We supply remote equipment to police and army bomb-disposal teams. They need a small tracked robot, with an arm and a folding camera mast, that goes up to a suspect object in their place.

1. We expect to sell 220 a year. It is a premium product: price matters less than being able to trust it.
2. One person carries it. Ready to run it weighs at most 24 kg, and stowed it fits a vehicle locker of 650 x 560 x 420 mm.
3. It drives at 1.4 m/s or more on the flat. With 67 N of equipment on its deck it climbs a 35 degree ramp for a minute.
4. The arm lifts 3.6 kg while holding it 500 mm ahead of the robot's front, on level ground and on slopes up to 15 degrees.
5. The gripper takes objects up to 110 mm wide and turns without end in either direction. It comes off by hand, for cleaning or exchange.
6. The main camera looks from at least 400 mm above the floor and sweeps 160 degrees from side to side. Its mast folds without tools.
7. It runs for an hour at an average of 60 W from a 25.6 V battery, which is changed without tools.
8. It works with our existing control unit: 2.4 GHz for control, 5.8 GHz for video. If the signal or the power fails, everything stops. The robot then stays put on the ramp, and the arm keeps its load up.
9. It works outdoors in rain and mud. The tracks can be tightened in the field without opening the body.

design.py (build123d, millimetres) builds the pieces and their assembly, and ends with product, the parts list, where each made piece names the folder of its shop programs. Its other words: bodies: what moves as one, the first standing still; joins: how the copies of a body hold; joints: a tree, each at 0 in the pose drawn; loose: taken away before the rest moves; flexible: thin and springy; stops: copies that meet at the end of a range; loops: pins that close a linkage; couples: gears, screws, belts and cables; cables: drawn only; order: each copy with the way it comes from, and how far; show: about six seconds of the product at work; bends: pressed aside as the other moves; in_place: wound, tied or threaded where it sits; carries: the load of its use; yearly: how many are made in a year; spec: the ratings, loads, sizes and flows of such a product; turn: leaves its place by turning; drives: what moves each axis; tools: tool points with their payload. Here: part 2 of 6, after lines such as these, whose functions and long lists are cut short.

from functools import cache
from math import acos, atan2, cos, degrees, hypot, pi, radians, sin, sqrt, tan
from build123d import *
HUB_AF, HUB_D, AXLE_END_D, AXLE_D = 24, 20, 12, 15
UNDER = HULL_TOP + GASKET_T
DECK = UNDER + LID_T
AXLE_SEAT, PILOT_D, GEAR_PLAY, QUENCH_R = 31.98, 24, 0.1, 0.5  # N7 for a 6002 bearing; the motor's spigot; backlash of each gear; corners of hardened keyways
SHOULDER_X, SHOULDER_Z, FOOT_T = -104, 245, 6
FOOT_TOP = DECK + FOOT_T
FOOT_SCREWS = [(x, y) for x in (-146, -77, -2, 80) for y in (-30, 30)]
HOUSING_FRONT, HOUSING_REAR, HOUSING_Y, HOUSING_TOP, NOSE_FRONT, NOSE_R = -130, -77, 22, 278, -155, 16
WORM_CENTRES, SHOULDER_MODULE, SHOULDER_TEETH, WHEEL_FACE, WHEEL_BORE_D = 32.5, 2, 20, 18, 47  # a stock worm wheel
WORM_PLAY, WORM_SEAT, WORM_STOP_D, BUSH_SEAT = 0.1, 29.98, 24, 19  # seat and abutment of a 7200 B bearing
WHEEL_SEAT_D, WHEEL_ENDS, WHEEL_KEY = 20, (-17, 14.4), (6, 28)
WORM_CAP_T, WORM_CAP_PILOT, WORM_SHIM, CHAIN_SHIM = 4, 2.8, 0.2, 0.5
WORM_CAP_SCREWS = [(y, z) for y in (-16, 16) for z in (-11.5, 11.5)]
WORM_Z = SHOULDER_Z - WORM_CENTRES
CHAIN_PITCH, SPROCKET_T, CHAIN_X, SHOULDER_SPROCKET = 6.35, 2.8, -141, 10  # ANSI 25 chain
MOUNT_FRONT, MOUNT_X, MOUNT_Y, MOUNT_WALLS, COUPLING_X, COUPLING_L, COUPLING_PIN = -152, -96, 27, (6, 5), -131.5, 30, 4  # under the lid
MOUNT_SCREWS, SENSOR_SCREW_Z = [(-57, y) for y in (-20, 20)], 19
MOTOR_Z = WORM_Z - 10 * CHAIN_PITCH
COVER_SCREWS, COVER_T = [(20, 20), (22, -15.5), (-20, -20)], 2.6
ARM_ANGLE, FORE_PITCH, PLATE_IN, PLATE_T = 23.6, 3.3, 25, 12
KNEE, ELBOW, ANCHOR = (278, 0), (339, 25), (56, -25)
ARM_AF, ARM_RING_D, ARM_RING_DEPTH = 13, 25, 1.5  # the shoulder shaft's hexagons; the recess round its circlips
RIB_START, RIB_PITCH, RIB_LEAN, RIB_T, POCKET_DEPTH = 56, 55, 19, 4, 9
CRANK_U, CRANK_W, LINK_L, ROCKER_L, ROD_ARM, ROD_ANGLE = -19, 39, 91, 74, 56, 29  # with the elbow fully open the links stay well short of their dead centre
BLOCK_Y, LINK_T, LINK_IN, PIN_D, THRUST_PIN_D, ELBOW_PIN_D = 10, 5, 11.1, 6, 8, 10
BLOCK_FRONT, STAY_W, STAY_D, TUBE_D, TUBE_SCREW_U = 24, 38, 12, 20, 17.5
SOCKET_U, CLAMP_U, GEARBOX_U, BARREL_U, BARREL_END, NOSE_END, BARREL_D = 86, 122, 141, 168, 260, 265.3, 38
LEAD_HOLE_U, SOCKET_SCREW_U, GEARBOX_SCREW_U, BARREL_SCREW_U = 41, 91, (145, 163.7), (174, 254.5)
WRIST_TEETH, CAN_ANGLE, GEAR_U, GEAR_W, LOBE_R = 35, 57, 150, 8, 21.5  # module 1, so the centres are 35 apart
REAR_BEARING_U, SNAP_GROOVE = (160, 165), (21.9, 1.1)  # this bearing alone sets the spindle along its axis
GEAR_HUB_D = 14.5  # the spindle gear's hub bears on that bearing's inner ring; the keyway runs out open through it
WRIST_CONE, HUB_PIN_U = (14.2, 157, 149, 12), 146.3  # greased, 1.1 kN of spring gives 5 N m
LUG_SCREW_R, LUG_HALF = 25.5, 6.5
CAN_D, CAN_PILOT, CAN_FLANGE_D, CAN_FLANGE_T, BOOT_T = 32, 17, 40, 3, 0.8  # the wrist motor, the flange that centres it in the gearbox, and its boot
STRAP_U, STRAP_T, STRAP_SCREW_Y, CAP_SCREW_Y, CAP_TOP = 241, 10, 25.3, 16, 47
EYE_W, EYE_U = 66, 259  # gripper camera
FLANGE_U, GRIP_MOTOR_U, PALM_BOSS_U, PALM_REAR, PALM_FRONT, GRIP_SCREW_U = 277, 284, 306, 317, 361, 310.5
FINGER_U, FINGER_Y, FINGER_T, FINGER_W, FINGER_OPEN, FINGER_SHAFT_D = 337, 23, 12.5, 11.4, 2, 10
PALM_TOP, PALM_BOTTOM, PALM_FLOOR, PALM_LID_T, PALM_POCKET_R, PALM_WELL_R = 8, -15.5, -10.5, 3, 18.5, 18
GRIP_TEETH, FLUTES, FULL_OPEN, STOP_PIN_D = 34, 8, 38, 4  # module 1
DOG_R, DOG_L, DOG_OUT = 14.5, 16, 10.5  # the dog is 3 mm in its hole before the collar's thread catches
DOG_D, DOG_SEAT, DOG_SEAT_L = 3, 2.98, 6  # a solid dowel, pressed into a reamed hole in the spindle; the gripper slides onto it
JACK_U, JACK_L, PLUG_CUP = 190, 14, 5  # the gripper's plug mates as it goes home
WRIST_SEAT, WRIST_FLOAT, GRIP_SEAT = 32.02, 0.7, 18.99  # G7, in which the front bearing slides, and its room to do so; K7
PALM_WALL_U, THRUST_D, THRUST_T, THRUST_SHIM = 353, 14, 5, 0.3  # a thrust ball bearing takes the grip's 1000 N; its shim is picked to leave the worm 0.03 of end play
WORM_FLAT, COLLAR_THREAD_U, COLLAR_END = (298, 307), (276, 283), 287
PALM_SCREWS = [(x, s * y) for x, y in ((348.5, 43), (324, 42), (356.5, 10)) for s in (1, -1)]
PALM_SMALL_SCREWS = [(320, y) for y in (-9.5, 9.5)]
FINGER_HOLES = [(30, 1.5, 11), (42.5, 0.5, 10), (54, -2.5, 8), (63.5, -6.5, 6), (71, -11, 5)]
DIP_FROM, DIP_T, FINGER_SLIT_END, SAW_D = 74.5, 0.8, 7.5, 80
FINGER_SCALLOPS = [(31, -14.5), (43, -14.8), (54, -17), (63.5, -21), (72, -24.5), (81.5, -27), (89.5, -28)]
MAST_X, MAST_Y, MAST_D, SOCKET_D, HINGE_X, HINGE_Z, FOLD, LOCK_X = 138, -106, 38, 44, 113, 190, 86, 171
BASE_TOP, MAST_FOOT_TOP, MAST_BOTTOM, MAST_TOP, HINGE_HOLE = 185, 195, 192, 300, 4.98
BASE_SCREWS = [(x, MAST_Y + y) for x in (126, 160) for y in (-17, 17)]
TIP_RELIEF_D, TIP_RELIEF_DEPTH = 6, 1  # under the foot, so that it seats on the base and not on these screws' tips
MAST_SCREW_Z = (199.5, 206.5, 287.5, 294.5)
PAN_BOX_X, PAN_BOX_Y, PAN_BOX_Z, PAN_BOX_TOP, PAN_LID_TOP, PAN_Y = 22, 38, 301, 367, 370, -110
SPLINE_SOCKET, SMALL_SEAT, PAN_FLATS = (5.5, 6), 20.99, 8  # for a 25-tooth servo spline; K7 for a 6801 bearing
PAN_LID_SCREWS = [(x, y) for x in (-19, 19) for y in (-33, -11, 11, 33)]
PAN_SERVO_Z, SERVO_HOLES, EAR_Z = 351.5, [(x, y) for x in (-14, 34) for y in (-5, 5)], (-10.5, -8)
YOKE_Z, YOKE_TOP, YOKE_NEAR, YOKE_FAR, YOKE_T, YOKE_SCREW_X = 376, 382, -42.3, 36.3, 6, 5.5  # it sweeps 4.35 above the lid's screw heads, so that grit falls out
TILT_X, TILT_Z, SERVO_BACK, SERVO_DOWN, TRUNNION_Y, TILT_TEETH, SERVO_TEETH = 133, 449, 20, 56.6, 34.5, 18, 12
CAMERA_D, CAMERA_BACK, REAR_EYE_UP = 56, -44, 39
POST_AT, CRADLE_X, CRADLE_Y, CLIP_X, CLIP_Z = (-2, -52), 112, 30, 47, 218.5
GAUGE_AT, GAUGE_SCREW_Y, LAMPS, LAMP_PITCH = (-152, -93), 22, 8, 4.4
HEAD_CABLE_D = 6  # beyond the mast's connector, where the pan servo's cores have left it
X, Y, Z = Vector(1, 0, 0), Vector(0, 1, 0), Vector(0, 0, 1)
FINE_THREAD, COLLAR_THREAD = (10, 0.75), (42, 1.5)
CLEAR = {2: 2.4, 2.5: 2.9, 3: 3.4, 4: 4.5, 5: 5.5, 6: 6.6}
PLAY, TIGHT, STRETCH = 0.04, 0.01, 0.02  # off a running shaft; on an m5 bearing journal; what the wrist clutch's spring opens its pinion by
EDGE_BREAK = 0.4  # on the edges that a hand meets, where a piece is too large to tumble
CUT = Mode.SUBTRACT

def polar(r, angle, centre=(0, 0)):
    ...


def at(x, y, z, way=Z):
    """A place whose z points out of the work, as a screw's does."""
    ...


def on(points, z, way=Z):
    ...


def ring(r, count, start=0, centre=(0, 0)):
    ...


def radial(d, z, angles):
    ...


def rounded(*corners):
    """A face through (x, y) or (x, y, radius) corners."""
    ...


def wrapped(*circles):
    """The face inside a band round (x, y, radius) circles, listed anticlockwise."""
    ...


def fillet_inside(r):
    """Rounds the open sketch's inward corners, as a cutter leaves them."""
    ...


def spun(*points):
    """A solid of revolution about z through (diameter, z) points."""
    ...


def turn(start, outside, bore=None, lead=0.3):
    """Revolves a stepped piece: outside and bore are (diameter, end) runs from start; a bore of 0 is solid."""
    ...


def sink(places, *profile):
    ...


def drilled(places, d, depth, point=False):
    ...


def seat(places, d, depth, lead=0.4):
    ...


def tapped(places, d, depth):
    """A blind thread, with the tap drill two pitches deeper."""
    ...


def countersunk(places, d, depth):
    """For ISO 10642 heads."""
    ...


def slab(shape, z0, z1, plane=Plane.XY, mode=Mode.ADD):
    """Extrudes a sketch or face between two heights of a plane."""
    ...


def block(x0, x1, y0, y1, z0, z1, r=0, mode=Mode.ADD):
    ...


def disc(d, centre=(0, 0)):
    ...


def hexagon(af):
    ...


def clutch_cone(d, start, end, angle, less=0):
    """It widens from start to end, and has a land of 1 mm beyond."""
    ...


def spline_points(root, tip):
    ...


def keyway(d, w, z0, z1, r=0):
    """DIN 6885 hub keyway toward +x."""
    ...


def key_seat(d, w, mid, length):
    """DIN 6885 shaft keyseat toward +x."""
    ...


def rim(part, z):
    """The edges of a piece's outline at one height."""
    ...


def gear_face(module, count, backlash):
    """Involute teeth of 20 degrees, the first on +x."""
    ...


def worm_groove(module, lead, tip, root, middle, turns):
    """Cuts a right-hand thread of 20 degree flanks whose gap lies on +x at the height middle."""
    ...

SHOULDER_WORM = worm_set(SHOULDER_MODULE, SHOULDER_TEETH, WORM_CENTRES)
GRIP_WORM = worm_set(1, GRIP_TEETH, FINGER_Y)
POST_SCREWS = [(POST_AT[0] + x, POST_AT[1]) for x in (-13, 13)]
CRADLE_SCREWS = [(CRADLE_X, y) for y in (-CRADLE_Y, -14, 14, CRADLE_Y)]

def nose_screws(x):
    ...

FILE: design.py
def make_shoulder_cover():
    with BuildSketch() as outline:
        add(rounded((-24.5, -25.5, 4), (26.5, -25.5, 4), (26.5, 25.5, 8), (-25.5, 25.5, 25), (-25.5, -15)))
    with BuildPart() as p:
        slab(outline.sketch, -COVER_T, 0)
        slab(disc(WHEEL_BORE_D - 0.04), 0, 3.5)
        chamfer(rim(p.part, 3.5), 0.4)
        seat([at(0, 0, 3.5)], BUSH_SEAT, 3.5 + COVER_T)
        countersunk(on(COVER_SCREWS, -COVER_T, -Z), 3, COVER_T)
    return p.part


def make_worm_cap():
    """Its pilot presses the rear bearing's outer ring, through a shim that is picked to leave the pair no end play."""
    with BuildPart() as p:
        block(-20.5, 20.5, -17, 17, 0, WORM_CAP_T, 4)
        slab(disc(WORM_SEAT - PLAY), -WORM_CAP_PILOT, 0)
        chamfer(rim(p.part, -WORM_CAP_PILOT), 0.3)
        drilled([at(0, 0, -WORM_CAP_PILOT, -Z)], WORM_STOP_D, 2)
        drilled(on(WORM_CAP_SCREWS, WORM_CAP_T), CLEAR[4], WORM_CAP_T)
    return p.part


def make_shoulder_nose():
    """Covers the chain and steadies the worm's end; it slides on from the front once the chain is joined."""
    r, sill = NOSE_R, FOOT_TOP + 9
    with BuildPart() as p:
        slab(rounded((-21, FOOT_TOP), (21, FOOT_TOP), (21, sill, 1.5), (r, sill, 3.2), (r, WORM_Z + r, r), (-r, WORM_Z + r, r), (-r, sill, 3.2), (-21, sill, 1.5)), NOSE_FRONT, HOUSING_FRONT, Plane.YZ)
        slab(wrapped((0, FOOT_TOP - 20, 13.8), (0, WORM_Z, 13.8)), NOSE_FRONT + 8, HOUSING_FRONT, Plane.YZ, CUT)
        seat([at(NOSE_FRONT + 8, 0, WORM_Z, X)], 12, 7)  # blind, to keep water from the worm's tip
        drilled(nose_screws(NOSE_FRONT), CLEAR[3], HOUSING_FRONT - NOSE_FRONT)
    return p.part


SHOULDER_MOTOR_SCREWS = ring(16.5, 4, 45)
SENSOR_SCREWS = [(z, 0) for z in (-SENSOR_SCREW_Z, SENSOR_SCREW_Z)]


def make_motor_mount():
    """A frame for motor, slip coupling, jackshaft and angle sensor. It hangs under the lid on four screws, whose shims set the chain's slack"""
    top, end, (front_wall, rear_wall) = UNDER - CHAIN_SHIM, MOUNT_SCREWS[0][0] + 6, MOUNT_WALLS
    half = [(MOUNT_FRONT, 36, 2), (MOUNT_FRONT + 12, 36, 2), (MOUNT_FRONT + 12, MOUNT_Y, 6.5), (MOUNT_X, MOUNT_Y), (MOUNT_X + 12, MOUNT_Y - 2, 10), (end, MOUNT_Y - 2, 2)]
    with BuildPart() as p:
        block(MOUNT_FRONT, MOUNT_X, -MOUNT_Y, MOUNT_Y, MOTOR_Z - 24, top, 2)
        slab(rounded(*half, *[(c[0], -c[1], *c[2:]) for c in half[::-1]]), top - 9.5, top)
        block(MOUNT_X, end + 9, -15, 15, top - 9.5, top, 3.2, CUT)
        block(MOUNT_FRONT + front_wall, MOUNT_X - rear_wall, 4 - MOUNT_Y, MOUNT_Y - 4, MOTOR_Z - 24, top, 6.5, CUT)
        seat([at(MOUNT_X, 0, MOTOR_Z, X)], 20, rear_wall)
        seat([at(MOUNT_FRONT, 0, MOTOR_Z, -X)], 12, front_wall)
        drilled([at(MOUNT_FRONT, a, MOTOR_Z + b, -X) for a, b in SHOULDER_MOTOR_SCREWS], 9.5, front_wall + 4)  # the motor's screws go in through these
        countersunk([at(MOUNT_X - rear_wall, a, MOTOR_Z + b, -X) for a, b in SHOULDER_MOTOR_SCREWS], 4, rear_wall)
        drilled([at(MOUNT_FRONT, 0, MOTOR_Z + z, -X) for z, _ in SENSOR_SCREWS], 3, front_wall)
        drilled(on(FOOT_SCREWS[:2], top), 5, 9.5)
        drilled(on(MOUNT_SCREWS, top), 4, 9.5)
    return p.part


SENSOR_FLAT = (MOUNT_FRONT - 10, MOUNT_FRONT - 1)


def jackshaft_blank():
    with BuildPart() as p:
        turn(SENSOR_FLAT[0], [(6 - PLAY, MOUNT_FRONT), (10 - PLAY, COUPLING_X + 12.5)])
    return p.part


def make_jackshaft():
    """It turns with the worm whether or not the coupling slips, so its flat drives the angle sensor"""
    with BuildPart() as p:
        add(jackshaft_blank())
        block(2.5, 4, -3, 3, *SENSOR_FLAT, mode=CUT)
        drilled([s for x in (CHAIN_X + 5, COUPLING_X + COUPLING_PIN) for s in radial(10, x, [0])], 3, 10)
    return p.part


WORM_SPROCKET = CHAIN_X - SHOULDER_X
SHOULDER_JOURNALS = [(7.92, NOSE_FRONT - SHOULDER_X + 1.5, -42), (10 + TIGHT, -42, -15), (10 + TIGHT, 15, 23.8)]  # diameter, from, to


def shoulder_worm_blank(stock=0):
    """stock is left on the journals for the grinder."""
    tip, front, rear = [(d + stock, end) for d, _, end in SHOULDER_JOURNALS]
    with BuildPart() as p:
        turn(SHOULDER_JOURNALS[0][1], [tip, front, (14, -13), (SHOULDER_WORM[1], 13), (14, SHOULDER_JOURNALS[2][1]), rear])
    return p.part


@cache
def make_shoulder_worm():
    """Single start, case-hardened; it locks itself, and holds the arm without current"""
    with BuildPart() as p:
        add(shoulder_worm_blank())
        drilled(radial(10 + TIGHT, WORM_SPROCKET + 5, [0]), 3, 10 + TIGHT)
        worm_groove(SHOULDER_MODULE, *SHOULDER_WORM, 0, 3)
    return p.part


SHAFT_END, PLATE_MID, WHEEL_KEY_MID = PLATE_IN + PLATE_T + 1, PLATE_IN + PLATE_T / 2, sum(WHEEL_ENDS) / 2
HEXAGON, CIRCLIP = (PLATE_IN - 0.3, PLATE_IN + PLATE_T - ARM_RING_DEPTH), (12, 11.5, 1.1)  # DIN 471: shaft, groove and its width


def shoulder_shaft_blank():
    (d, groove, width), seat_end = CIRCLIP, HEXAGON[1]
    with BuildPart() as p:
        turn(-SHAFT_END, [(d, -seat_end - width), (groove, -seat_end), (AXLE_D - PLAY, WHEEL_ENDS[0]), (WHEEL_SEAT_D - 0.02, WHEEL_ENDS[1]), (AXLE_D - PLAY, seat_end), (groove, seat_end + width), (d, SHAFT_END)])
    return p.part


def make_shoulder_shaft():
    """A key takes the wheel's torque, and a hexagon at each end hands it to an arm plate"""
    with BuildPart() as p:
        add(shoulder_shaft_blank())
        key_seat(WHEEL_SEAT_D, WHEEL_KEY[0], WHEEL_KEY_MID, WHEEL_KEY[1])
        for s in (-1, 1):
            slab(disc(WHEEL_SEAT_D) - hexagon(ARM_AF - 2 * PLAY), *sorted(s * z for z in HEXAGON), mode=CUT)
    return p.part


# ---- Upper arm and elbow linkage
ARM_CLAMP_S, ARM_CLAMP_T, SLIT = -14, 9, 1.2


def plate_edge(s):
    """Half the plate's depth inside its rim, which grows toward the elbow."""
    return 13.5 + 2.5 * s / 260


@cache
def make_left_arm_plate(broached=True):
    with BuildSketch() as outline:
        add(rounded((0, -16.5), (278, -19, 12), polar(12.5, -56, ELBOW), polar(12.5, 104, ELBOW), (259, 19, 20), (0, 16.5)))
        Circle(16.5)
        add(rounded((-21, -ARM_CLAMP_T, 3), (0, -ARM_CLAMP_T), (0, ARM_CLAMP_T), (-21, ARM_CLAMP_T, 3)))
        add(disc(25, ELBOW))
        add(wrapped((*ANCHOR, 7.5), (ANCHOR[0], -8, 9)))
        fillet_inside(5.5)
    with BuildSketch() as pockets:
        ribs = [(RIB_START + k * RIB_PITCH, RIB_START + k * RIB_PITCH + RIB_LEAN) for k in range(4)]
        fronts, rears = [(15, 17)] + [(a + RIB_T / 2, b + RIB_T / 2) for a, b in ribs], [(a - RIB_T / 2, b - RIB_T / 2) for a, b in ribs] + [(262, 267)]
        for (a, b), (c, d) in zip(fronts, rears):
            add(rounded((a, plate_edge(a), 3.2), (b, -plate_edge(b), 3.2), (d, -plate_edge(d), 3.2), (c, plate_edge(c), 3.2)))
        add(rounded((279, 19, 3.2), (290, -6.5, 3.2), (329, 11, 3.2), (322, 29.5, 3.2)))
    with BuildPart() as p:
        slab(outline.sketch, 0, PLATE_T)
        slab(pockets.sketch, PLATE_T - POCKET_DEPTH, PLATE_T, mode=CUT)
        chamfer(faces().sort_by(Axis.Z)[-1].edges() + rim(p.part, 0), EDGE_BREAK)
        for spot, d in ((KNEE, THRUST_PIN_D), (ANCHOR, THRUST_PIN_D), (ELBOW, 12)):
            seat(on([spot], PLATE_T), d, PLATE_T)
        drilled([at(0, 0, PLATE_T)], ARM_RING_D, ARM_RING_DEPTH)
        drilled([at(0, 0, PLATE_T)], ARM_AF - 0.2, PLATE_T)
        if broached:
            slab(hexagon(ARM_AF), 0, PLATE_T, mode=CUT)
        with Locations(at(ARM_CLAMP_S, 16.5, PLATE_T / 2, Y)):
            add(spun((0, 0), (8, 0), (8, ARM_CLAMP_T - 16.5), (CLEAR[4], ARM_CLAMP_T - 16.5), (CLEAR[4], -16.5), (4, -16.5), (4, -33), (0, -33)), mode=CUT)
        block(-22, 0, -SLIT / 2, SLIT / 2, 0, PLATE_T, mode=CUT)
    return p.part


def make_right_arm_plate(broached=True):
    with BuildPart() as p:
        add(make_left_arm_plate(broached))
        mirror(about=Plane.XY, mode=Mode.REPLACE)
    return p.part


def make_rocker():
    rod = polar(ROD_ARM, -ROD_ANGLE)
    with BuildSketch() as outline:
        add(wrapped((0, 0, 9), (ROCKER_L, 0, 7)))
        add(wrapped((rod[0], 0, 7), (*rod, 7.5)))
        fillet_inside(4)
    with BuildPart() as p:
        slab(outline.sketch, 0, LINK_T)
        for spot, d in (((0, 0), ELBOW_PIN_D + 2), ((ROCKER_L, 0), PIN_D), (rod, THRUST_PIN_D + 2)):
            seat(on([spot], LINK_T), d, LINK_T)
    return p.part


def make_elbow_link():
    with BuildPart() as p:
        slab(wrapped((0, 0, 6.5), (LINK_L, 0, 6.5)), 0, LINK_T)
        seat(on([(0, 0), (LINK_L, 0)], LINK_T), 8, LINK_T)
    return p.part


def clipped_pin(size, half):
    """Grooved for two DIN 6799 clips, whose inner faces stand 2 x half apart."""
    d, groove = size - PLAY, {6: 5, 8: 6}[size]
    with BuildPart() as p:
        turn(-half - 2.3, [(d, -half - 0.8), (groove, -half), (d, half), (groove, half + 0.8), (d, half + 2.3)], lead=0)
        chamfer([e for z in (-half - 2.3, half + 2.3) for e in rim(p.part, z)], 0.4)
    return p.part


LONG_PIN, LINK_PIN, ROD_PIN = PLATE_IN + PLATE_T + 0.1, LINK_IN + LINK_T + 0.1, BLOCK_Y + 0.1


def make_long_pin():
    """Thicker between the plates, where the actuator's thrust bends it."""
    with BuildPart() as p:
        add(clipped_pin(THRUST_PIN_D, LONG_PIN))
        turn(0.05 - PLATE_IN, [(ELBOW_PIN_D - PLAY, PLATE_IN - 0.05)])
    return p.part


def make_link_pin():
    return clipped_pin(PIN_D, LINK_PIN)


def make_rod_pin():
    return clipped_pin(THRUST_PIN_D, ROD_PIN)


def make_elbow_pin():
    with BuildPart() as p:
        turn(-47, [(ELBOW_PIN_D - PLAY, SHAFT_END + 0.1), (13, SHAFT_END + 1.6)])
        drilled([at(0, 0, SHAFT_END + 1.6)], 6.5, 30, True)
    return p.part


# ---- Forearm
BLOCK_SCREWS = [at(w, s * BLOCK_Y, TUBE_SCREW_U, Y * s) for w in (0, STAY_W) for s in (-1, 1)]


def make_elbow_block():
    flank = Plane(origin=(0, 0, 0), x_dir=Z, z_dir=Y)
    with BuildPart() as p:
        slab(wrapped((BLOCK_FRONT - 1, -11, 1), (BLOCK_FRONT - 1, CAP_TOP - 1, 1), (CRANK_U, CAP_TOP - 8, 8), (0, 0, 12)), -BLOCK_Y, BLOCK_Y, flank)
        for u, w, d in ((0, 0, ELBOW_PIN_D), (CRANK_U, CRANK_W, PIN_D), (-3, 25, 24), (16, 21, 8)):
            seat([at(w, -BLOCK_Y, u, -Y)], d, 2 * BLOCK_Y)
        seat([at(0, 0, BLOCK_FRONT)], 15, 15.5)
        seat([at(STAY_W, 0, BLOCK_FRONT)], STAY_D + 0.1, 13)
        drilled(BLOCK_SCREWS, CLEAR[3], 6)
    return p.part


def make_forearm_tube():
    with BuildPart() as p:
        turn(9, [(15 - PLAY, BLOCK_FRONT), (TUBE_D - PLAY, 108)])
        drilled([at(0, 0, 108)], 14, 74, True)
        drilled(radial(15, TUBE_SCREW_U, [90]), 3, 15)
        drilled(radial(TUBE_D, LEAD_HOLE_U, [CAN_ANGLE]), 5, 6)  # slip ring's lead
        drilled(radial(TUBE_D, SOCKET_SCREW_U, range(0, 360, 90)), 3, 4)
    return p.part


def make_forearm_stay():
    with BuildPart() as p:
        turn(BLOCK_FRONT - 13, [(STAY_D, STRAP_U + STRAP_T)], [(6, STRAP_U + STRAP_T)], 0)
        drilled(radial(STAY_D, TUBE_SCREW_U, [90]), 3, STAY_D)
    return p.part


GEARBOX_ANGLES, BARREL_ANGLES = (90, 180, 270), range(30, 360, 60)


def make_wrist_socket():
    """Takes the forearm tube behind and the slip ring in its middle."""
    with BuildPart() as p:
        turn(SOCKET_U, [(26, CLAMP_U), (34 - PLAY, GEARBOX_U), (BARREL_D - PLAY, 149)], [(TUBE_D, 108), (12.5, 135), (22, 149)])
        drilled(radial(26, SOCKET_SCREW_U, range(-CAN_ANGLE, 300, 90)), CLEAR[3], 4)
        drilled(radial(BARREL_D, GEARBOX_SCREW_U[0], GEARBOX_ANGLES), 3, 9)
    return p.part


CAN = (WRIST_TEETH, 0)
LUG_U = (CLAMP_U + GEARBOX_U) / 2
LUG_SCREWS = [at(-LUG_HALF, -LUG_SCREW_R, LUG_U, -X), at(CAN[0] + LUG_HALF, -LUG_SCREW_R, LUG_U, X)]
CAN_SCREW, CAN_FLANGE_SCREWS = Pos(*CAN) * radial(2 * LOBE_R, LUG_U, [-45])[0], ring(13, 4, 45)


def make_wrist_clamp():
    """Two slit rings: one on the socket, one round the wrist motor."""
    with BuildSketch() as outline:
        Circle(LOBE_R)
        add(disc(2 * LOBE_R, CAN))
        for x in (0, CAN[0]):
            add(rounded((x - LUG_HALF, 0), (x - LUG_HALF, -LUG_SCREW_R - 4, 1), (x + LUG_HALF, -LUG_SCREW_R - 4, 1), (x + LUG_HALF, 0)))
        fillet_inside(2.1)
    with BuildPart() as p:
        slab(outline.sketch, CLAMP_U, GEARBOX_U)
        for x, d in ((0, 34), (CAN[0], CAN_D)):
            seat([at(x, 0, GEARBOX_U)], d, GEARBOX_U - CLAMP_U)
            block(x - SLIT / 2, x + SLIT / 2, -35, 0, CLAMP_U, GEARBOX_U, mode=CUT)
        sink(LUG_SCREWS, (CLEAR[3], 0), (CLEAR[3], -LUG_HALF), (3, -LUG_HALF), (3, -2 * LUG_HALF), (0, -2 * LUG_HALF))
        drilled([CAN_SCREW], 3, 6.5)
    return p.part


def make_motor_flange():
    """Screwed to the wrist motor's face, it centres the motor in the gearbox and shuts the gears' room; its hollow lies against the socket and takes the torque"""
    with BuildPart() as p:
        slab(disc(CAN_FLANGE_D - PLAY) - disc(BARREL_D + PLAY, (-CAN[0], 0)), 0, CAN_FLANGE_T)
        drilled([at(0, 0, CAN_FLANGE_T)], CAN_PILOT, CAN_FLANGE_T)
        countersunk(on(CAN_FLANGE_SCREWS, CAN_FLANGE_T), 3, CAN_FLANGE_T)
    return p.part


CAN_END = 187


def make_wrist_gearbox():
    with BuildSketch() as outline:
        Circle(LOBE_R)
        add(disc(2 * LOBE_R, CAN))
        fillet_inside(5.5)
    with BuildPart() as p:
        slab(outline.sketch, GEARBOX_U, BARREL_U)
        slab(disc(29, CAN), BARREL_U, CAN_END)
        chamfer(rim(p.part, CAN_END), 1)
        drilled([at(0, 0, BARREL_U)], BARREL_D, BARREL_U - GEARBOX_U)
        seat([at(*CAN, GEARBOX_U, -Z)], CAN_FLANGE_D, CAN_FLANGE_T, 0.3)
        drilled([at(*CAN, GEARBOX_U, -Z)], BARREL_D, 18.5)  # pinion
        drilled([at(*CAN, GEARBOX_U, -Z)], 24, 40)  # clutch
        drilled([at(*CAN, CAN_END)], 4, 7)
        drilled([s for u in GEARBOX_SCREW_U for s in radial(2 * LOBE_R, u, GEARBOX_ANGLES)], CLEAR[3], 4)
    return p.part


def make_barrel_coupling():
    """Joins gearbox and barrel, and holds the spindle's rear bearing between a lip and a snap ring"""
    (rear, front), (groove, width) = REAR_BEARING_U, SNAP_GROOVE
    with BuildPart() as p:
        turn(rear - 1, [(BARREL_D - PLAY, BARREL_U), (34 - PLAY, 179)], [(18.5, rear), (SMALL_SEAT, front), (groove, front + width), (SMALL_SEAT, 179)], 0)
        seat([at(0, 0, 179)], SMALL_SEAT, 1)
        chamfer(rim(p.part, rear - 1) + rim(p.part, 179), 0.3)
        tapped(radial(BARREL_D, GEARBOX_SCREW_U[1], GEARBOX_ANGLES), 3, 4.5)
        drilled(radial(34, BARREL_SCREW_U[0], [a - CAN_ANGLE for a in BARREL_ANGLES]), 3, 9)
    return p.part


def make_barrel():
    with BuildPart() as p:
        turn(BARREL_U, [(BARREL_D, BARREL_END)], [(34, BARREL_END)])
        drilled([s for u in BARREL_SCREW_U for s in radial(BARREL_D, u, BARREL_ANGLES)], CLEAR[3], 3)
    return p.part


def make_barrel_nose():
    """Carries the spindle's O-ring, and its front bearing, whose outer ring is free to slide."""
    with BuildPart() as p:
        turn(250, [(34 - PLAY, BARREL_END), (BARREL_D, NOSE_END)], [(25.2, 257.3), (27.4, 259.3), (25.2, NOSE_END - 4 - WRIST_FLOAT), (WRIST_SEAT, NOSE_END)], 0)
        seat([at(0, 0, NOSE_END)], WRIST_SEAT, 1, 0.3)
        chamfer(rim(p.part, 250), 0.5)
        drilled(radial(34, BARREL_SCREW_U[1], BARREL_ANGLES), 3, 5.5)
    return p.part


STRAP_MID, STRAP_GAP = STRAP_U + STRAP_T / 2, 0.3


def strap_screws(w, y):
    return [at(w, s * y, STRAP_MID, X) for s in (-1, 1)]


def make_front_clamp():
    half = [(STRAP_GAP, 29), (4, 29), (4, 21, 1.6), (STAY_W - STRAP_GAP, 21)]
    with BuildPart() as p:
        slab(rounded(*half, *[(c[0], -c[1], *c[2:]) for c in half[::-1]]), STRAP_U, STRAP_U + STRAP_T)
        drilled([at(0, 0, STRAP_U + STRAP_T)], BARREL_D, STRAP_T)
        drilled([at(STAY_W, 0, STRAP_U + STRAP_T)], STAY_D, STRAP_T)
        drilled(strap_screws(4, STRAP_SCREW_Y), CLEAR[3], 4)
        tapped(strap_screws(STAY_W - STRAP_GAP, CAP_SCREW_Y), 4, 8)
    return p.part


def make_clamp_strap():
    with BuildSketch() as outline:
        Circle(23)
        Rectangle(14, 58)
        fillet_inside(2.1)
        add(rounded((-STRAP_GAP, -40), (40, -40), (40, 40), (-STRAP_GAP, 40)), mode=CUT)
        Circle(BARREL_D / 2, mode=CUT)
    with BuildPart() as p:
        slab(outline.sketch, STRAP_U, STRAP_U + STRAP_T)
        drilled(strap_screws(0, STRAP_SCREW_Y), 3, 8)
    return p.part


def make_clamp_cap():
    with BuildPart() as p:
        block(STAY_W + STRAP_GAP, CAP_TOP, -24, 24, STRAP_U, STRAP_U + STRAP_T, 1)
        drilled([at(STAY_W, 0, STRAP_U + STRAP_T)], STAY_D, STRAP_T)
        drilled(strap_screws(CAP_TOP, CAP_SCREW_Y), CLEAR[4], 10)
    return p.part


TONGUE, TONGUE_END, BRACKET_HOLE = 6, 2.6, 3
BRACKET_T, EYE_LUG = 2, 12  # the small cameras' lugs are tapped this far from their axis
BRACKET_UP, BRACKET_OUT = EYE_W - EYE_LUG - CAP_TOP, EYE_U - STRAP_MID - 1.5


def bracket_foot():
    """The gripper camera's bracket lying flat, up to the start of its bend."""
    with BuildSketch() as s:
        Rectangle(8, 2 * CAP_SCREW_Y)
        with Locations((0, -CAP_SCREW_Y), (0, CAP_SCREW_Y)):
            Circle(7.5)
        add(rounded((0, -TONGUE), (BRACKET_OUT - 2 * BRACKET_T, -TONGUE), (BRACKET_OUT - 2 * BRACKET_T, TONGUE), (0, TONGUE)))
        with Locations((0, -CAP_SCREW_Y), (0, CAP_SCREW_Y)):
            Circle(CLEAR[4] / 2, mode=CUT)
        with Locations((0, -5), (0, 5)):
            Circle(BRACKET_HOLE / 2, mode=CUT)
    return s.sketch


def make_camera_bracket():
    t, x, top = BRACKET_T, BRACKET_OUT, BRACKET_UP + TONGUE_END
    with BuildPart() as p:
        slab(bracket_foot(), 0, t)
        slab(rounded((x - 3 * t, 0), (x, 0, 2 * t), (x, top), (x - t, top), (x - t, t, t), (x - 3 * t, t)), -TONGUE, TONGUE, Plane.XZ)
        drilled([at(x, 0, BRACKET_UP, X)], CLEAR[2], t)
    return p.part


# ---- Wrist drive
def spindle_blank():
    with BuildPart() as p:
        turn(143.5, [(FINE_THREAD[0], 148.5), (8.8, GEAR_U + 0.3), (12 + TIGHT, REAR_BEARING_U[1]), (15, 196), (25 + TIGHT, NOSE_END), (27.4, 266), (30, 270), (36, FLANGE_U)])
        drilled([at(0, 0, FLANGE_U)], 22.5, FLANGE_U - JACK_U - JACK_L + 1, True)
        drilled([at(0, 0, FLANGE_U)], 10, FLANGE_U - JACK_U, True)
        drilled([at(0, 0, 143.5, -Z)], 5, JACK_U - 143.5)
    return p.part


def make_wrist_spindle():
    """Hollow for the gripper's motor, its socket and the leads; M10 x 0.75 at the rear."""
    with BuildPart() as p:
        add(spindle_blank())
        key_seat(12, 3, GEAR_U + 5, 8)
        drilled([at(DOG_R, 0, FLANGE_U)], DOG_SEAT, DOG_SEAT_L, True)
    return p.part


GEAR_FRONT = GEAR_U + GEAR_W


def spindle_gear_blank():
    with BuildPart() as p:
        turn(GEAR_U, [(WRIST_TEETH + 2, GEAR_FRONT), (GEAR_HUB_D, GEAR_FRONT + 2)], [(12, GEAR_FRONT + 2)])
    return p.part


def make_spindle_gear():
    with BuildPart() as p:
        add(spindle_gear_blank())
        slab(gear_face(1, WRIST_TEETH, GEAR_PLAY), GEAR_U - 1, GEAR_FRONT + 4, mode=Mode.INTERSECT)
        keyway(12, 3, GEAR_U, GEAR_FRONT + 4)
    return p.part


def wrist_pinion_blank():
    with BuildPart() as p:
        turn(GEAR_U, [(WRIST_TEETH + 2, GEAR_FRONT)], [(WRIST_CONE[0], GEAR_FRONT)])
        add(clutch_cone(*WRIST_CONE, STRETCH), mode=CUT)
    return p.part


def make_wrist_pinion():
    with BuildPart() as p:
        add(wrist_pinion_blank())
        slab(gear_face(1, WRIST_TEETH, GEAR_PLAY), GEAR_U - 1, GEAR_FRONT + 1, mode=Mode.INTERSECT)
    return p.part


def make_clutch_hub():
    """The pinion slips on its cone; M10 x 0.75 for the nut that sets the torque."""
    with BuildPart() as p:
        turn(143.5, [(16, GEAR_U - 1), (12 - PLAY, 158.7), (8.8, 160.5), (FINE_THREAD[0], 168.5)])
        add(clutch_cone(*WRIST_CONE))
        drilled([at(0, 0, 143.5, -Z)], 8, 11.5, True)
        drilled(radial(16, HUB_PIN_U, [0]), 3, 16)
    return p.part


# ---- Gripper
def collar_blank():
    d, (start, end) = COLLAR_THREAD[0], COLLAR_THREAD_U
    with BuildPart() as p:
        add(spun((30.5, 266.2), (42, 266.2), (52, 272), (52, COLLAR_END - 1), (50, COLLAR_END), (d + 2, COLLAR_END), (d + 2, end + 1), (d, end), (d, start), (d + 1, start), (d + 1, 270), (30.5, 270)))
    return p.part


def make_wrist_collar():
    """A fluted M42 x 1.5 ring nut: it draws the gripper onto the spindle's flange."""
    with BuildPart() as p:
        add(collar_blank())
        for spot in ring(31.5, FLUTES, 22.5):
            slab(disc(15, spot), 266, 288, mode=CUT)
    return p.part


GRIP_ANGLES, GRIP_MOTOR_SCREWS = (20, 46, 152, 208, 314, 340), ring(6.5, 3)


def make_gripper_tube():
    with BuildPart() as p:
        turn(FLANGE_U - 1.5, [(COLLAR_THREAD[0], COLLAR_THREAD_U[1]), (35, PALM_BOSS_U), (28 - PLAY, PALM_REAR - 2)], [(36.1, FLANGE_U), (22.5, GRIP_MOTOR_U), (0, 287), (17.5, PALM_REAR - 8), (GRIP_SEAT, PALM_REAR - 2)])
        drilled([at(0, 0, 287)], 8, 3)
        drilled(on(GRIP_MOTOR_SCREWS, 287), CLEAR[2], 3)
        drilled([at(DOG_R, 0, FLANGE_U, -Z)], 3.1, DOG_OUT + 0.5, True)
        drilled(radial(28, GRIP_SCREW_U, GRIP_ANGLES), 3, 6)
    return p.part


FINGER_SPOTS = [(FINGER_U, -FINGER_Y), (FINGER_U, FINGER_Y)]


def palm_outline(rear):
    with BuildSketch() as s:
        with Locations(*FINGER_SPOTS):
            Circle(21.5)
        with Locations(*PALM_SCREWS[:4]):
            Circle(4.6)
        add(rounded((300, -17), (PALM_FRONT, -17, 3), (PALM_FRONT, 17, 3), (300, 17)))
        add(rounded((290, -50), (rear, -50), (rear, 50), (290, 50)), mode=CUT)
        fillet_inside(3.2)
    return s.sketch


def palm_room(r):
    """For the worm and its two wheels"""
    with BuildSketch() as s:
        with Locations(*FINGER_SPOTS):
            Circle(r)
        add(rounded((FINGER_U - 15, -10, 3.2), (PALM_WALL_U, -10.5, 3.2), (PALM_WALL_U, 10.5, 3.2), (FINGER_U - 15, 10, 3.2)))
    return s.sketch


def stop_lug(side):
    """Where a finger wheel's pin lies at full opening."""
    return Pos(FINGER_U, side * FINGER_Y) * Rot(0, 0, side * (90 + FINGER_OPEN + FULL_OPEN)) * rounded(*[(x, side * y) for x, y in ((10.5, STOP_PIN_D / 2), (22, STOP_PIN_D / 2), (22, 7), (10.5, 7))])

def make_gripper_housing():
    """x forward and z up."""
    with BuildSketch() as well:  # two lugs stand in it and end the fingers' opening
        add(palm_room(PALM_WELL_R))
        add([stop_lug(s) for s in (-1, 1)], mode=CUT)
        fillet([v for v in well.vertices() if abs(hypot(v.X - FINGER_U, abs(v.Y) - FINGER_Y) - PALM_WELL_R) < 0.01 and abs(v.Y) > FINGER_Y], 3.2)
    with BuildPart() as p:
        slab(palm_outline(PALM_REAR), PALM_BOTTOM, PALM_TOP)
        slab(disc(38), PALM_BOSS_U, PALM_REAR, Plane.YZ)
        slab(palm_room(PALM_POCKET_R), -5, PALM_TOP, mode=CUT)
        slab(well.sketch, PALM_FLOOR, -5, mode=CUT)
        seat(on(FINGER_SPOTS, PALM_FLOOR), 12, PALM_FLOOR - PALM_BOTTOM)
        seat([at(PALM_BOSS_U, 0, 0, -X)], 28, PALM_REAR - 1.7 - PALM_BOSS_U)
        drilled([at(PALM_BOSS_U, 0, 0, -X)], 14.3, 20)
        drilled([at(PALM_FRONT, 0, 0, X)], 10, PALM_FRONT - PALM_WALL_U)
        tapped(on(PALM_SCREWS, PALM_TOP), 3, 6)
        tapped(on(PALM_SMALL_SCREWS, PALM_TOP), 2, 4)
        drilled([at(GRIP_SCREW_U, *polar(19, 90 - a), (0, *polar(1, 90 - a))) for a in GRIP_ANGLES], CLEAR[3], 6)
    return p.part


def make_gripper_lid():
    top = PALM_TOP + PALM_LID_T
    with BuildPart() as p:
        slab(palm_outline(PALM_REAR + 0.2), PALM_TOP, top)
        for spot in FINGER_SPOTS:  # pilots
            slab(disc(2 * PALM_POCKET_R - 0.1, spot), PALM_TOP - 2, PALM_TOP)
        seat(on(FINGER_SPOTS, top), 12, 5)
        countersunk(on(PALM_SCREWS, top), 3, PALM_LID_T)
        countersunk(on(PALM_SMALL_SCREWS, top), 2, PALM_LID_T)
    return p.part


GRIP_JOURNALS = [(6 - PLAY, WORM_FLAT[0], PALM_REAR - 8), (8 + TIGHT / 2, PALM_REAR - 8, PALM_REAR - 2), (6 - PLAY, PALM_WALL_U - THRUST_T - THRUST_SHIM, PALM_FRONT)]  # diameter, from, to


def grip_worm_blank(stock=0):
    """stock is left on the journals for the grinder."""
    tail, rear, front = [(d + stock, end) for d, _, end in GRIP_JOURNALS]
    with BuildPart() as p:
        turn(WORM_FLAT[0], [tail, rear, (9.4, FINGER_U - 10), (GRIP_WORM[1], FINGER_U + 10), (9.4, GRIP_JOURNALS[2][1]), front])
    return p.part


@cache
def make_gripper_worm():
    """Case-hardened; it turns both wheels, and locks itself"""
    with BuildPart() as p:
        add(grip_worm_blank())
        block(2.5, 4, -3, 3, *WORM_FLAT, mode=CUT)
        worm_groove(1, *GRIP_WORM, FINGER_U, 4)
    return p.part


CROSS_PIN_W, FINGER_MID, WHEEL_TURN = -7.2, FINGER_W + FINGER_T / 2, 90 / GRIP_TEETH  # a quarter tooth on each wheel puts both in mesh


def make_finger_shaft():
    with BuildPart() as p:
        turn(PALM_BOTTOM, [(FINGER_SHAFT_D - PLAY, FINGER_W + FINGER_T)], lead=0.5)
        drilled(radial(FINGER_SHAFT_D, CROSS_PIN_W, [0]), STOP_PIN_D, FINGER_SHAFT_D)
        drilled(radial(FINGER_SHAFT_D, FINGER_MID, [0]), 2.5, FINGER_SHAFT_D)
    return p.part


HEEL_X, HEEL_Y = -10.5, 5.5


def finger_outline():
    with BuildSketch() as outline:
        add(rounded((-15.5, -13, 2), (2, -13, 10), (11, -10.5, 10), (43, -9.8, 30), (56, -12.5, 30), (72, -20, 20), (86, -22.3, 10), (97, -22.8, 3), (97, -16, 3),
                    (74, -4, 30), (52, 7, 30), (-3, 13, 10), (-6.5, 9), (-6.5, HEEL_Y, 1.6), (-15.5, HEEL_Y, 1)))
        with Locations(*FINGER_SCALLOPS):
            Circle(6.2, mode=CUT)
    return outline.sketch


def make_finger():
    """The shaft at the origin, the tip toward +x and the gripping edge toward -y; the other finger is this one turned over."""
    with BuildPart() as p:
        slab(finger_outline(), -FINGER_T / 2, FINGER_T / 2)
        drilled([at(0, 0, FINGER_T / 2)], FINGER_SHAFT_D, FINGER_T)
        for x, y, d in FINGER_HOLES:
            drilled([at(x, y, FINGER_T / 2)], d, FINGER_T)
        sink([at(HEEL_X, HEEL_Y, 0, Y)], (CLEAR[3], 0), (CLEAR[3], -HEEL_Y), (3, -HEEL_Y), (3, -19), (0, -19))
        drilled([at(0, 14, 0, Y)], 2.5, 28)  # cross pin
        slab(disc(SAW_D, (FINGER_SLIT_END - SAW_D / 2, 0)), -SLIT / 2, SLIT / 2, Plane.XZ, CUT)
    return p.part


# ---- Mast
POST_HEAD, LOCK_Z = 1.6, MAST_FOOT_TOP + 1


def make_mast_base():
    front, y0, y1 = HINGE_X - 5, MAST_Y - 24, MAST_Y + 24
    with BuildPart() as p:
        slab(Pos(0, MAST_Y) * rounded((front, -24), (167, -24, 2), (167, -8, 3.2), (179, -8, 3), (179, 8, 3), (167, 8, 3.2), (167, 24, 2), (front, 24)), DECK, BASE_TOP)
        slab(rounded((front, BASE_TOP), (HINGE_X + 5, BASE_TOP), (HINGE_X + 5, HINGE_Z + 5, 5), (front, HINGE_Z + 5, 5)), -y1, -y0, Plane.XZ)
        block(front - 5, HINGE_X + 9, MAST_Y - 13, MAST_Y + 13, DECK, HINGE_Z + 6, 3.2, CUT)
        drilled([at(HINGE_X, y0, HINGE_Z, -Y)], HINGE_HOLE, y1 - y0)
        drilled(on(BASE_SCREWS, BASE_TOP), 4, BASE_TOP - DECK)
        drilled([at(LOCK_X, MAST_Y, BASE_TOP)], 6, BASE_TOP - DECK)
        drilled([at(LOCK_X, MAST_Y, DECK, -Z)], 8.5, POST_HEAD)
    return p.part


def mast_screws(heights):
    return [at(MAST_X + SOCKET_D / 2, MAST_Y, z, X) for z in heights]


def make_mast_foot():
    half = [(HINGE_X - 5, 12.8), (HINGE_X + 5.6, 12.8, 1.6), (HINGE_X + 5.6, 24, 1), (161, 24, 2), (161, 7, 3.2), (179, 7, 3)]
    with BuildPart() as p:
        slab(Pos(0, MAST_Y) * rounded(*half, *[(c[0], -c[1], *c[2:]) for c in half[::-1]]), BASE_TOP, MAST_FOOT_TOP)
        chamfer(edges().filter_by(Axis.Y).group_by(Axis.X)[0], 2.5)
        slab(disc(SOCKET_D, (MAST_X, MAST_Y)), MAST_FOOT_TOP, 211)
        chamfer(rim(p.part, 211), 1.5)
        seat([at(MAST_X, MAST_Y, 211)], MAST_D, 211 - MAST_BOTTOM)
        drilled([at(MAST_X, MAST_Y, MAST_BOTTOM)], 24, 10)
        drilled(on(BASE_SCREWS, BASE_TOP, -Z), TIP_RELIEF_D, TIP_RELIEF_DEPTH)
        slab(wrapped((LOCK_X, MAST_Y, 3.3), (LOCK_X + 1.4, MAST_Y, 3.3)), BASE_TOP, MAST_FOOT_TOP, mode=CUT)
        drilled([at(HINGE_X, MAST_Y - 13, HINGE_Z, -Y)], 5.1, 26)
        drilled(mast_screws(MAST_SCREW_Z[:2]), CLEAR[3], 4)
    return p.part


def make_mast_tube():
    with BuildPart() as p:
        turn(MAST_BOTTOM, [(MAST_D - PLAY, MAST_TOP)], [(32, MAST_TOP)], 0.5)
        drilled([s for z in MAST_SCREW_Z for s in radial(MAST_D, z, [0])], 3, 4)
    return p.part


def make_lock_post():
    """Its head, under the base, takes the mast's pull."""
    with BuildPart() as p:
        turn(DECK + 0.1, [(7.5, DECK + POST_HEAD), (6.03, LOCK_Z + 5)])
        drilled(radial(6.1, LOCK_Z, [90]), 2.5, 6.2)
    return p.part


P_CLIP_AT, P_CLIP_LOOP, PAN_LEAD_AT = (MAST_Y - 16, 311), (13, HEAD_CABLE_D / 2 + 1.3), (MAST_Y + 19, 320)


def make_pan_box():
    x, y = PAN_BOX_X, PAN_BOX_Y
    with BuildPart() as p:
        block(-x, x, -y, y, PAN_BOX_Z, PAN_BOX_TOP, 1)
        slab(disc(SOCKET_D - 0.2), 283, PAN_BOX_Z)
        seat([at(0, 0, 283, -Z)], MAST_D, MAST_TOP - 283)
        block(6 - x, x - 6, 2.5 - y, y - 2.5, PAN_BOX_Z + 3, PAN_BOX_TOP, 6.5, CUT)
        tapped(on(PAN_LID_SCREWS, PAN_BOX_TOP), 3, 6)
        drilled([at(SOCKET_D / 2, 0, z, X) for z in MAST_SCREW_Z[2:]], CLEAR[3], 4)
        drilled([at(x, P_CLIP_AT[0] - MAST_Y, P_CLIP_AT[1], X)], 4, 6)
        drilled([at(x, PAN_LEAD_AT[0] - MAST_Y, PAN_LEAD_AT[1], X)], 7, 6)
    return p.part


def make_pan_lid():
    """With the pan bearings' boss and two posts for the servo beneath"""
    axis, ears = PAN_Y - MAST_Y, PAN_SERVO_Z + EAR_Z[1]
    with BuildPart() as p:
        block(-PAN_BOX_X, PAN_BOX_X, -PAN_BOX_Y, PAN_BOX_Y, PAN_BOX_TOP, PAN_LID_TOP, 1)
        block(-14, 14, axis - 17, axis + 14, PAN_LID_TOP - 12, PAN_BOX_TOP, 4)
        for y in (SERVO_HOLES[0][0], SERVO_HOLES[2][0]):
            block(-8.5, 8.5, axis + y - 3, axis + y + 3, ears, PAN_BOX_TOP, 1)
        seat([at(0, axis, PAN_LID_TOP)], SMALL_SEAT, 5)
        drilled([at(0, axis, PAN_LID_TOP - 12, -Z)], SMALL_SEAT, 5.1)
        drilled([at(0, axis, PAN_LID_TOP)], 18.5, 12)
        drilled(on(PAN_LID_SCREWS, PAN_LID_TOP), CLEAR[3], 3)
        tapped([at(b, axis + a, ears, -Z) for a, b in SERVO_HOLES], 3, 6.5)
    return p.part


SOCKET_Z, SPIGOT_TOP = (PAN_SERVO_Z + 0.8, PAN_SERVO_Z + 6.3), YOKE_Z + 2.8


def pan_shaft_blank():
    with BuildPart() as p:
        turn(SOCKET_Z[0], [(FINE_THREAD[0], 356.6), (8.8, 358.3), (12 + TIGHT, PAN_LID_TOP), (15, YOKE_Z), (10 - PLAY, SPIGOT_TOP)])
    return p.part


def make_pan_shaft():
    """M10 x 0.75 and a splined socket for the servo below, two flats for the yoke above"""
    with BuildPart() as p:
        add(pan_shaft_blank())
        drilled([at(0, 0, SOCKET_Z[0], -Z)], SPLINE_SOCKET[0], 8, True)
        slab(rounded(*spline_points(*SPLINE_SOCKET)), *SOCKET_Z, mode=CUT)
        for s in (-1, 1):
            block(-6, 6, s * (PAN_FLATS - PLAY) / 2, s * 6, YOKE_Z, SPIGOT_TOP, mode=CUT)
        tapped([at(0, 0, SPIGOT_TOP)], 4, 8)
    return p.part


YOKE_MID, ARM_X = (YOKE_Z + YOKE_TOP) / 2, TILT_X - MAST_X
SERVO_X, SERVO_TOP_Y, POST_L = ARM_X + SERVO_BACK, 5 - TRUNNION_Y, 16
POST_Y = SERVO_TOP_Y - EAR_Z[0]
POST_SPOTS = [(SERVO_X - a, POST_Y + POST_L - 3.5) for a, _ in SERVO_HOLES[::2]]
YOKE_SCREWS = [at(ARM_X + x, y, YOKE_MID, Y * s) for y, s in ((YOKE_NEAR, -1), (YOKE_FAR, 1)) for x in (-YOKE_SCREW_X, YOKE_SCREW_X)]


def make_yoke_floor():
    with BuildPart() as p:
        slab(rounded((-24, YOKE_NEAR, 5), (ARM_X + 9, YOKE_NEAR), (ARM_X + 9, -30, 3.2), (34, -30, 3), (34, YOKE_FAR, 8), (-24, YOKE_FAR, 5)), YOKE_Z, YOKE_TOP)
        block(-5, 5, -PAN_FLATS / 2, PAN_FLATS / 2, YOKE_Z, YOKE_Z + 3, 1.9, CUT)
        countersunk([at(0, 0, YOKE_TOP)], 4, 4)
        countersunk(on(POST_SPOTS, YOKE_Z, -Z), 3, YOKE_TOP - YOKE_Z)
        tapped(YOKE_SCREWS, 3, 7)
    return p.part


def make_yoke_arm():
    """Hangs down from the tilt axis."""
    drop = TILT_Z - YOKE_MID
    with BuildPart() as p:
        slab(rounded((-10, YOKE_Z - TILT_Z), (10, YOKE_Z - TILT_Z), (10, 10, 10), (-10, 10, 10)), 0, YOKE_T)
        seat([at(0, 0, YOKE_T)], 8, YOKE_T)
        drilled(on([(-YOKE_SCREW_X, -drop), (YOKE_SCREW_X, -drop)], YOKE_T), CLEAR[3], YOKE_T)
        drilled([at(0, -27, YOKE_T)], 4, YOKE_T)
    return p.part


def make_servo_post():
    mid = TILT_Z - SERVO_DOWN
    with BuildPart() as p:
        block(-3.5, 3.5, 0, POST_L, YOKE_TOP, mid + 9)
        tapped([at(0, 0, mid + b, -Y) for _, b in SERVO_HOLES[:2]], 3, 6.5)
        tapped([at(0, POST_L - 3.5, YOKE_TOP, -Z)], 3, 7)
    return p.part


RING_SCREWS = [at(35.7, -7, z, -Y) for z in (-5.5, 5.5)]
SPROCKET_SCREWS = [(0, -7.5), (0, 7.5)]


def make_camera_ring():
    """x up, z forward."""
    with BuildSketch() as outline:
        Circle(31.5)
        RectangleRounded(16, 2 * TRUNNION_Y, 1)
        add(rounded((0, -7), (40, -7, 1), (40, 7, 1), (0, 7)))
        fillet_inside(2.1)
    with BuildPart() as p:
        slab(outline.sketch, -11, 11)
        seat([at(0, 0, 11)], CAMERA_D, 22)
        sink(RING_SCREWS, (CLEAR[3], 0), (CLEAR[3], -7), (3, -7), (3, -14), (0, -14))
        drilled(radial(2 * TRUNNION_Y, 0, [90, 270]), 4, 8)
        drilled([at(x, -TRUNNION_Y, z, -Y) for x, z in SPROCKET_SCREWS], 3, 8)
        block(0, 41, -SLIT / 2, SLIT / 2, -11, 11, mode=CUT)
    return p.part


REAR_BRACKET_SCREWS = [(13, -9.5), (13, 9.5)]


def make_rear_bracket():
    half = [(9, 13.5, 3.5), (17, 13.5, 3.5), (17, TONGUE, 1), (REAR_EYE_UP - EYE_LUG + TONGUE_END, TONGUE, 1)]
    with BuildPart() as p:
        slab(rounded(*half, *[(x, -y, r) for x, y, r in half[::-1]]), 0, BRACKET_T)
        drilled(on(REAR_BRACKET_SCREWS, BRACKET_T), CLEAR[3], BRACKET_T)
        drilled([at(REAR_EYE_UP - EYE_LUG, 0, BRACKET_T)], CLEAR[2], BRACKET_T)
    return p.part


# ---- Posts and gauge
def make_rest_post():
    with BuildPart() as p:
        add(spun((0, 4), (18, 4), (18, 79), (14, 81), (10, 81), (10, 93), (8, 94), (0, 94)))
        tapped([at(0, 0, 4, -Z)], 4, 10)
    return p.part


def make_post_foot():
    with BuildPart() as p:
        slab(wrapped((-13, 0, 4.5), (0, -0.01, 10), (13, 0, 4.5), (0, 0.01, 10)), 0, 4)
        drilled(on([(x - POST_AT[0], 0) for x, _ in POST_SCREWS], 4), CLEAR[3], 4)
        countersunk([at(0, 0, 0, -Z)], 4, 4)
    return p.part


def make_cradle_post():
    with BuildPart() as p:
        add(spun((0, 0), (20, 0), (20, 50), (14, 60), (0, 60)))
        drilled([at(0, 0, 60)], 6, 12, True)
        tapped([at(0, 0, 0, -Z)], 4, 11)
    return p.part


def make_cradle_saddle():
    with BuildPart() as p:
        slab(rounded((-20, 0), (20, 0), (20, 26, 2), (-20, 26, 2)), -7, 7, Plane.YZ)
        slab(disc(20, (0, 26)), -7, 7, Plane.YZ, CUT)
        tapped(on([(0, y) for _, y in CRADLE_SCREWS[1:3]], 0, -Z), 4, 11)
    return p.part


LAMP_SPOTS = [(8.5, 5 + LAMP_PITCH * (k - (LAMPS - 1) / 2)) for k in range(LAMPS)]
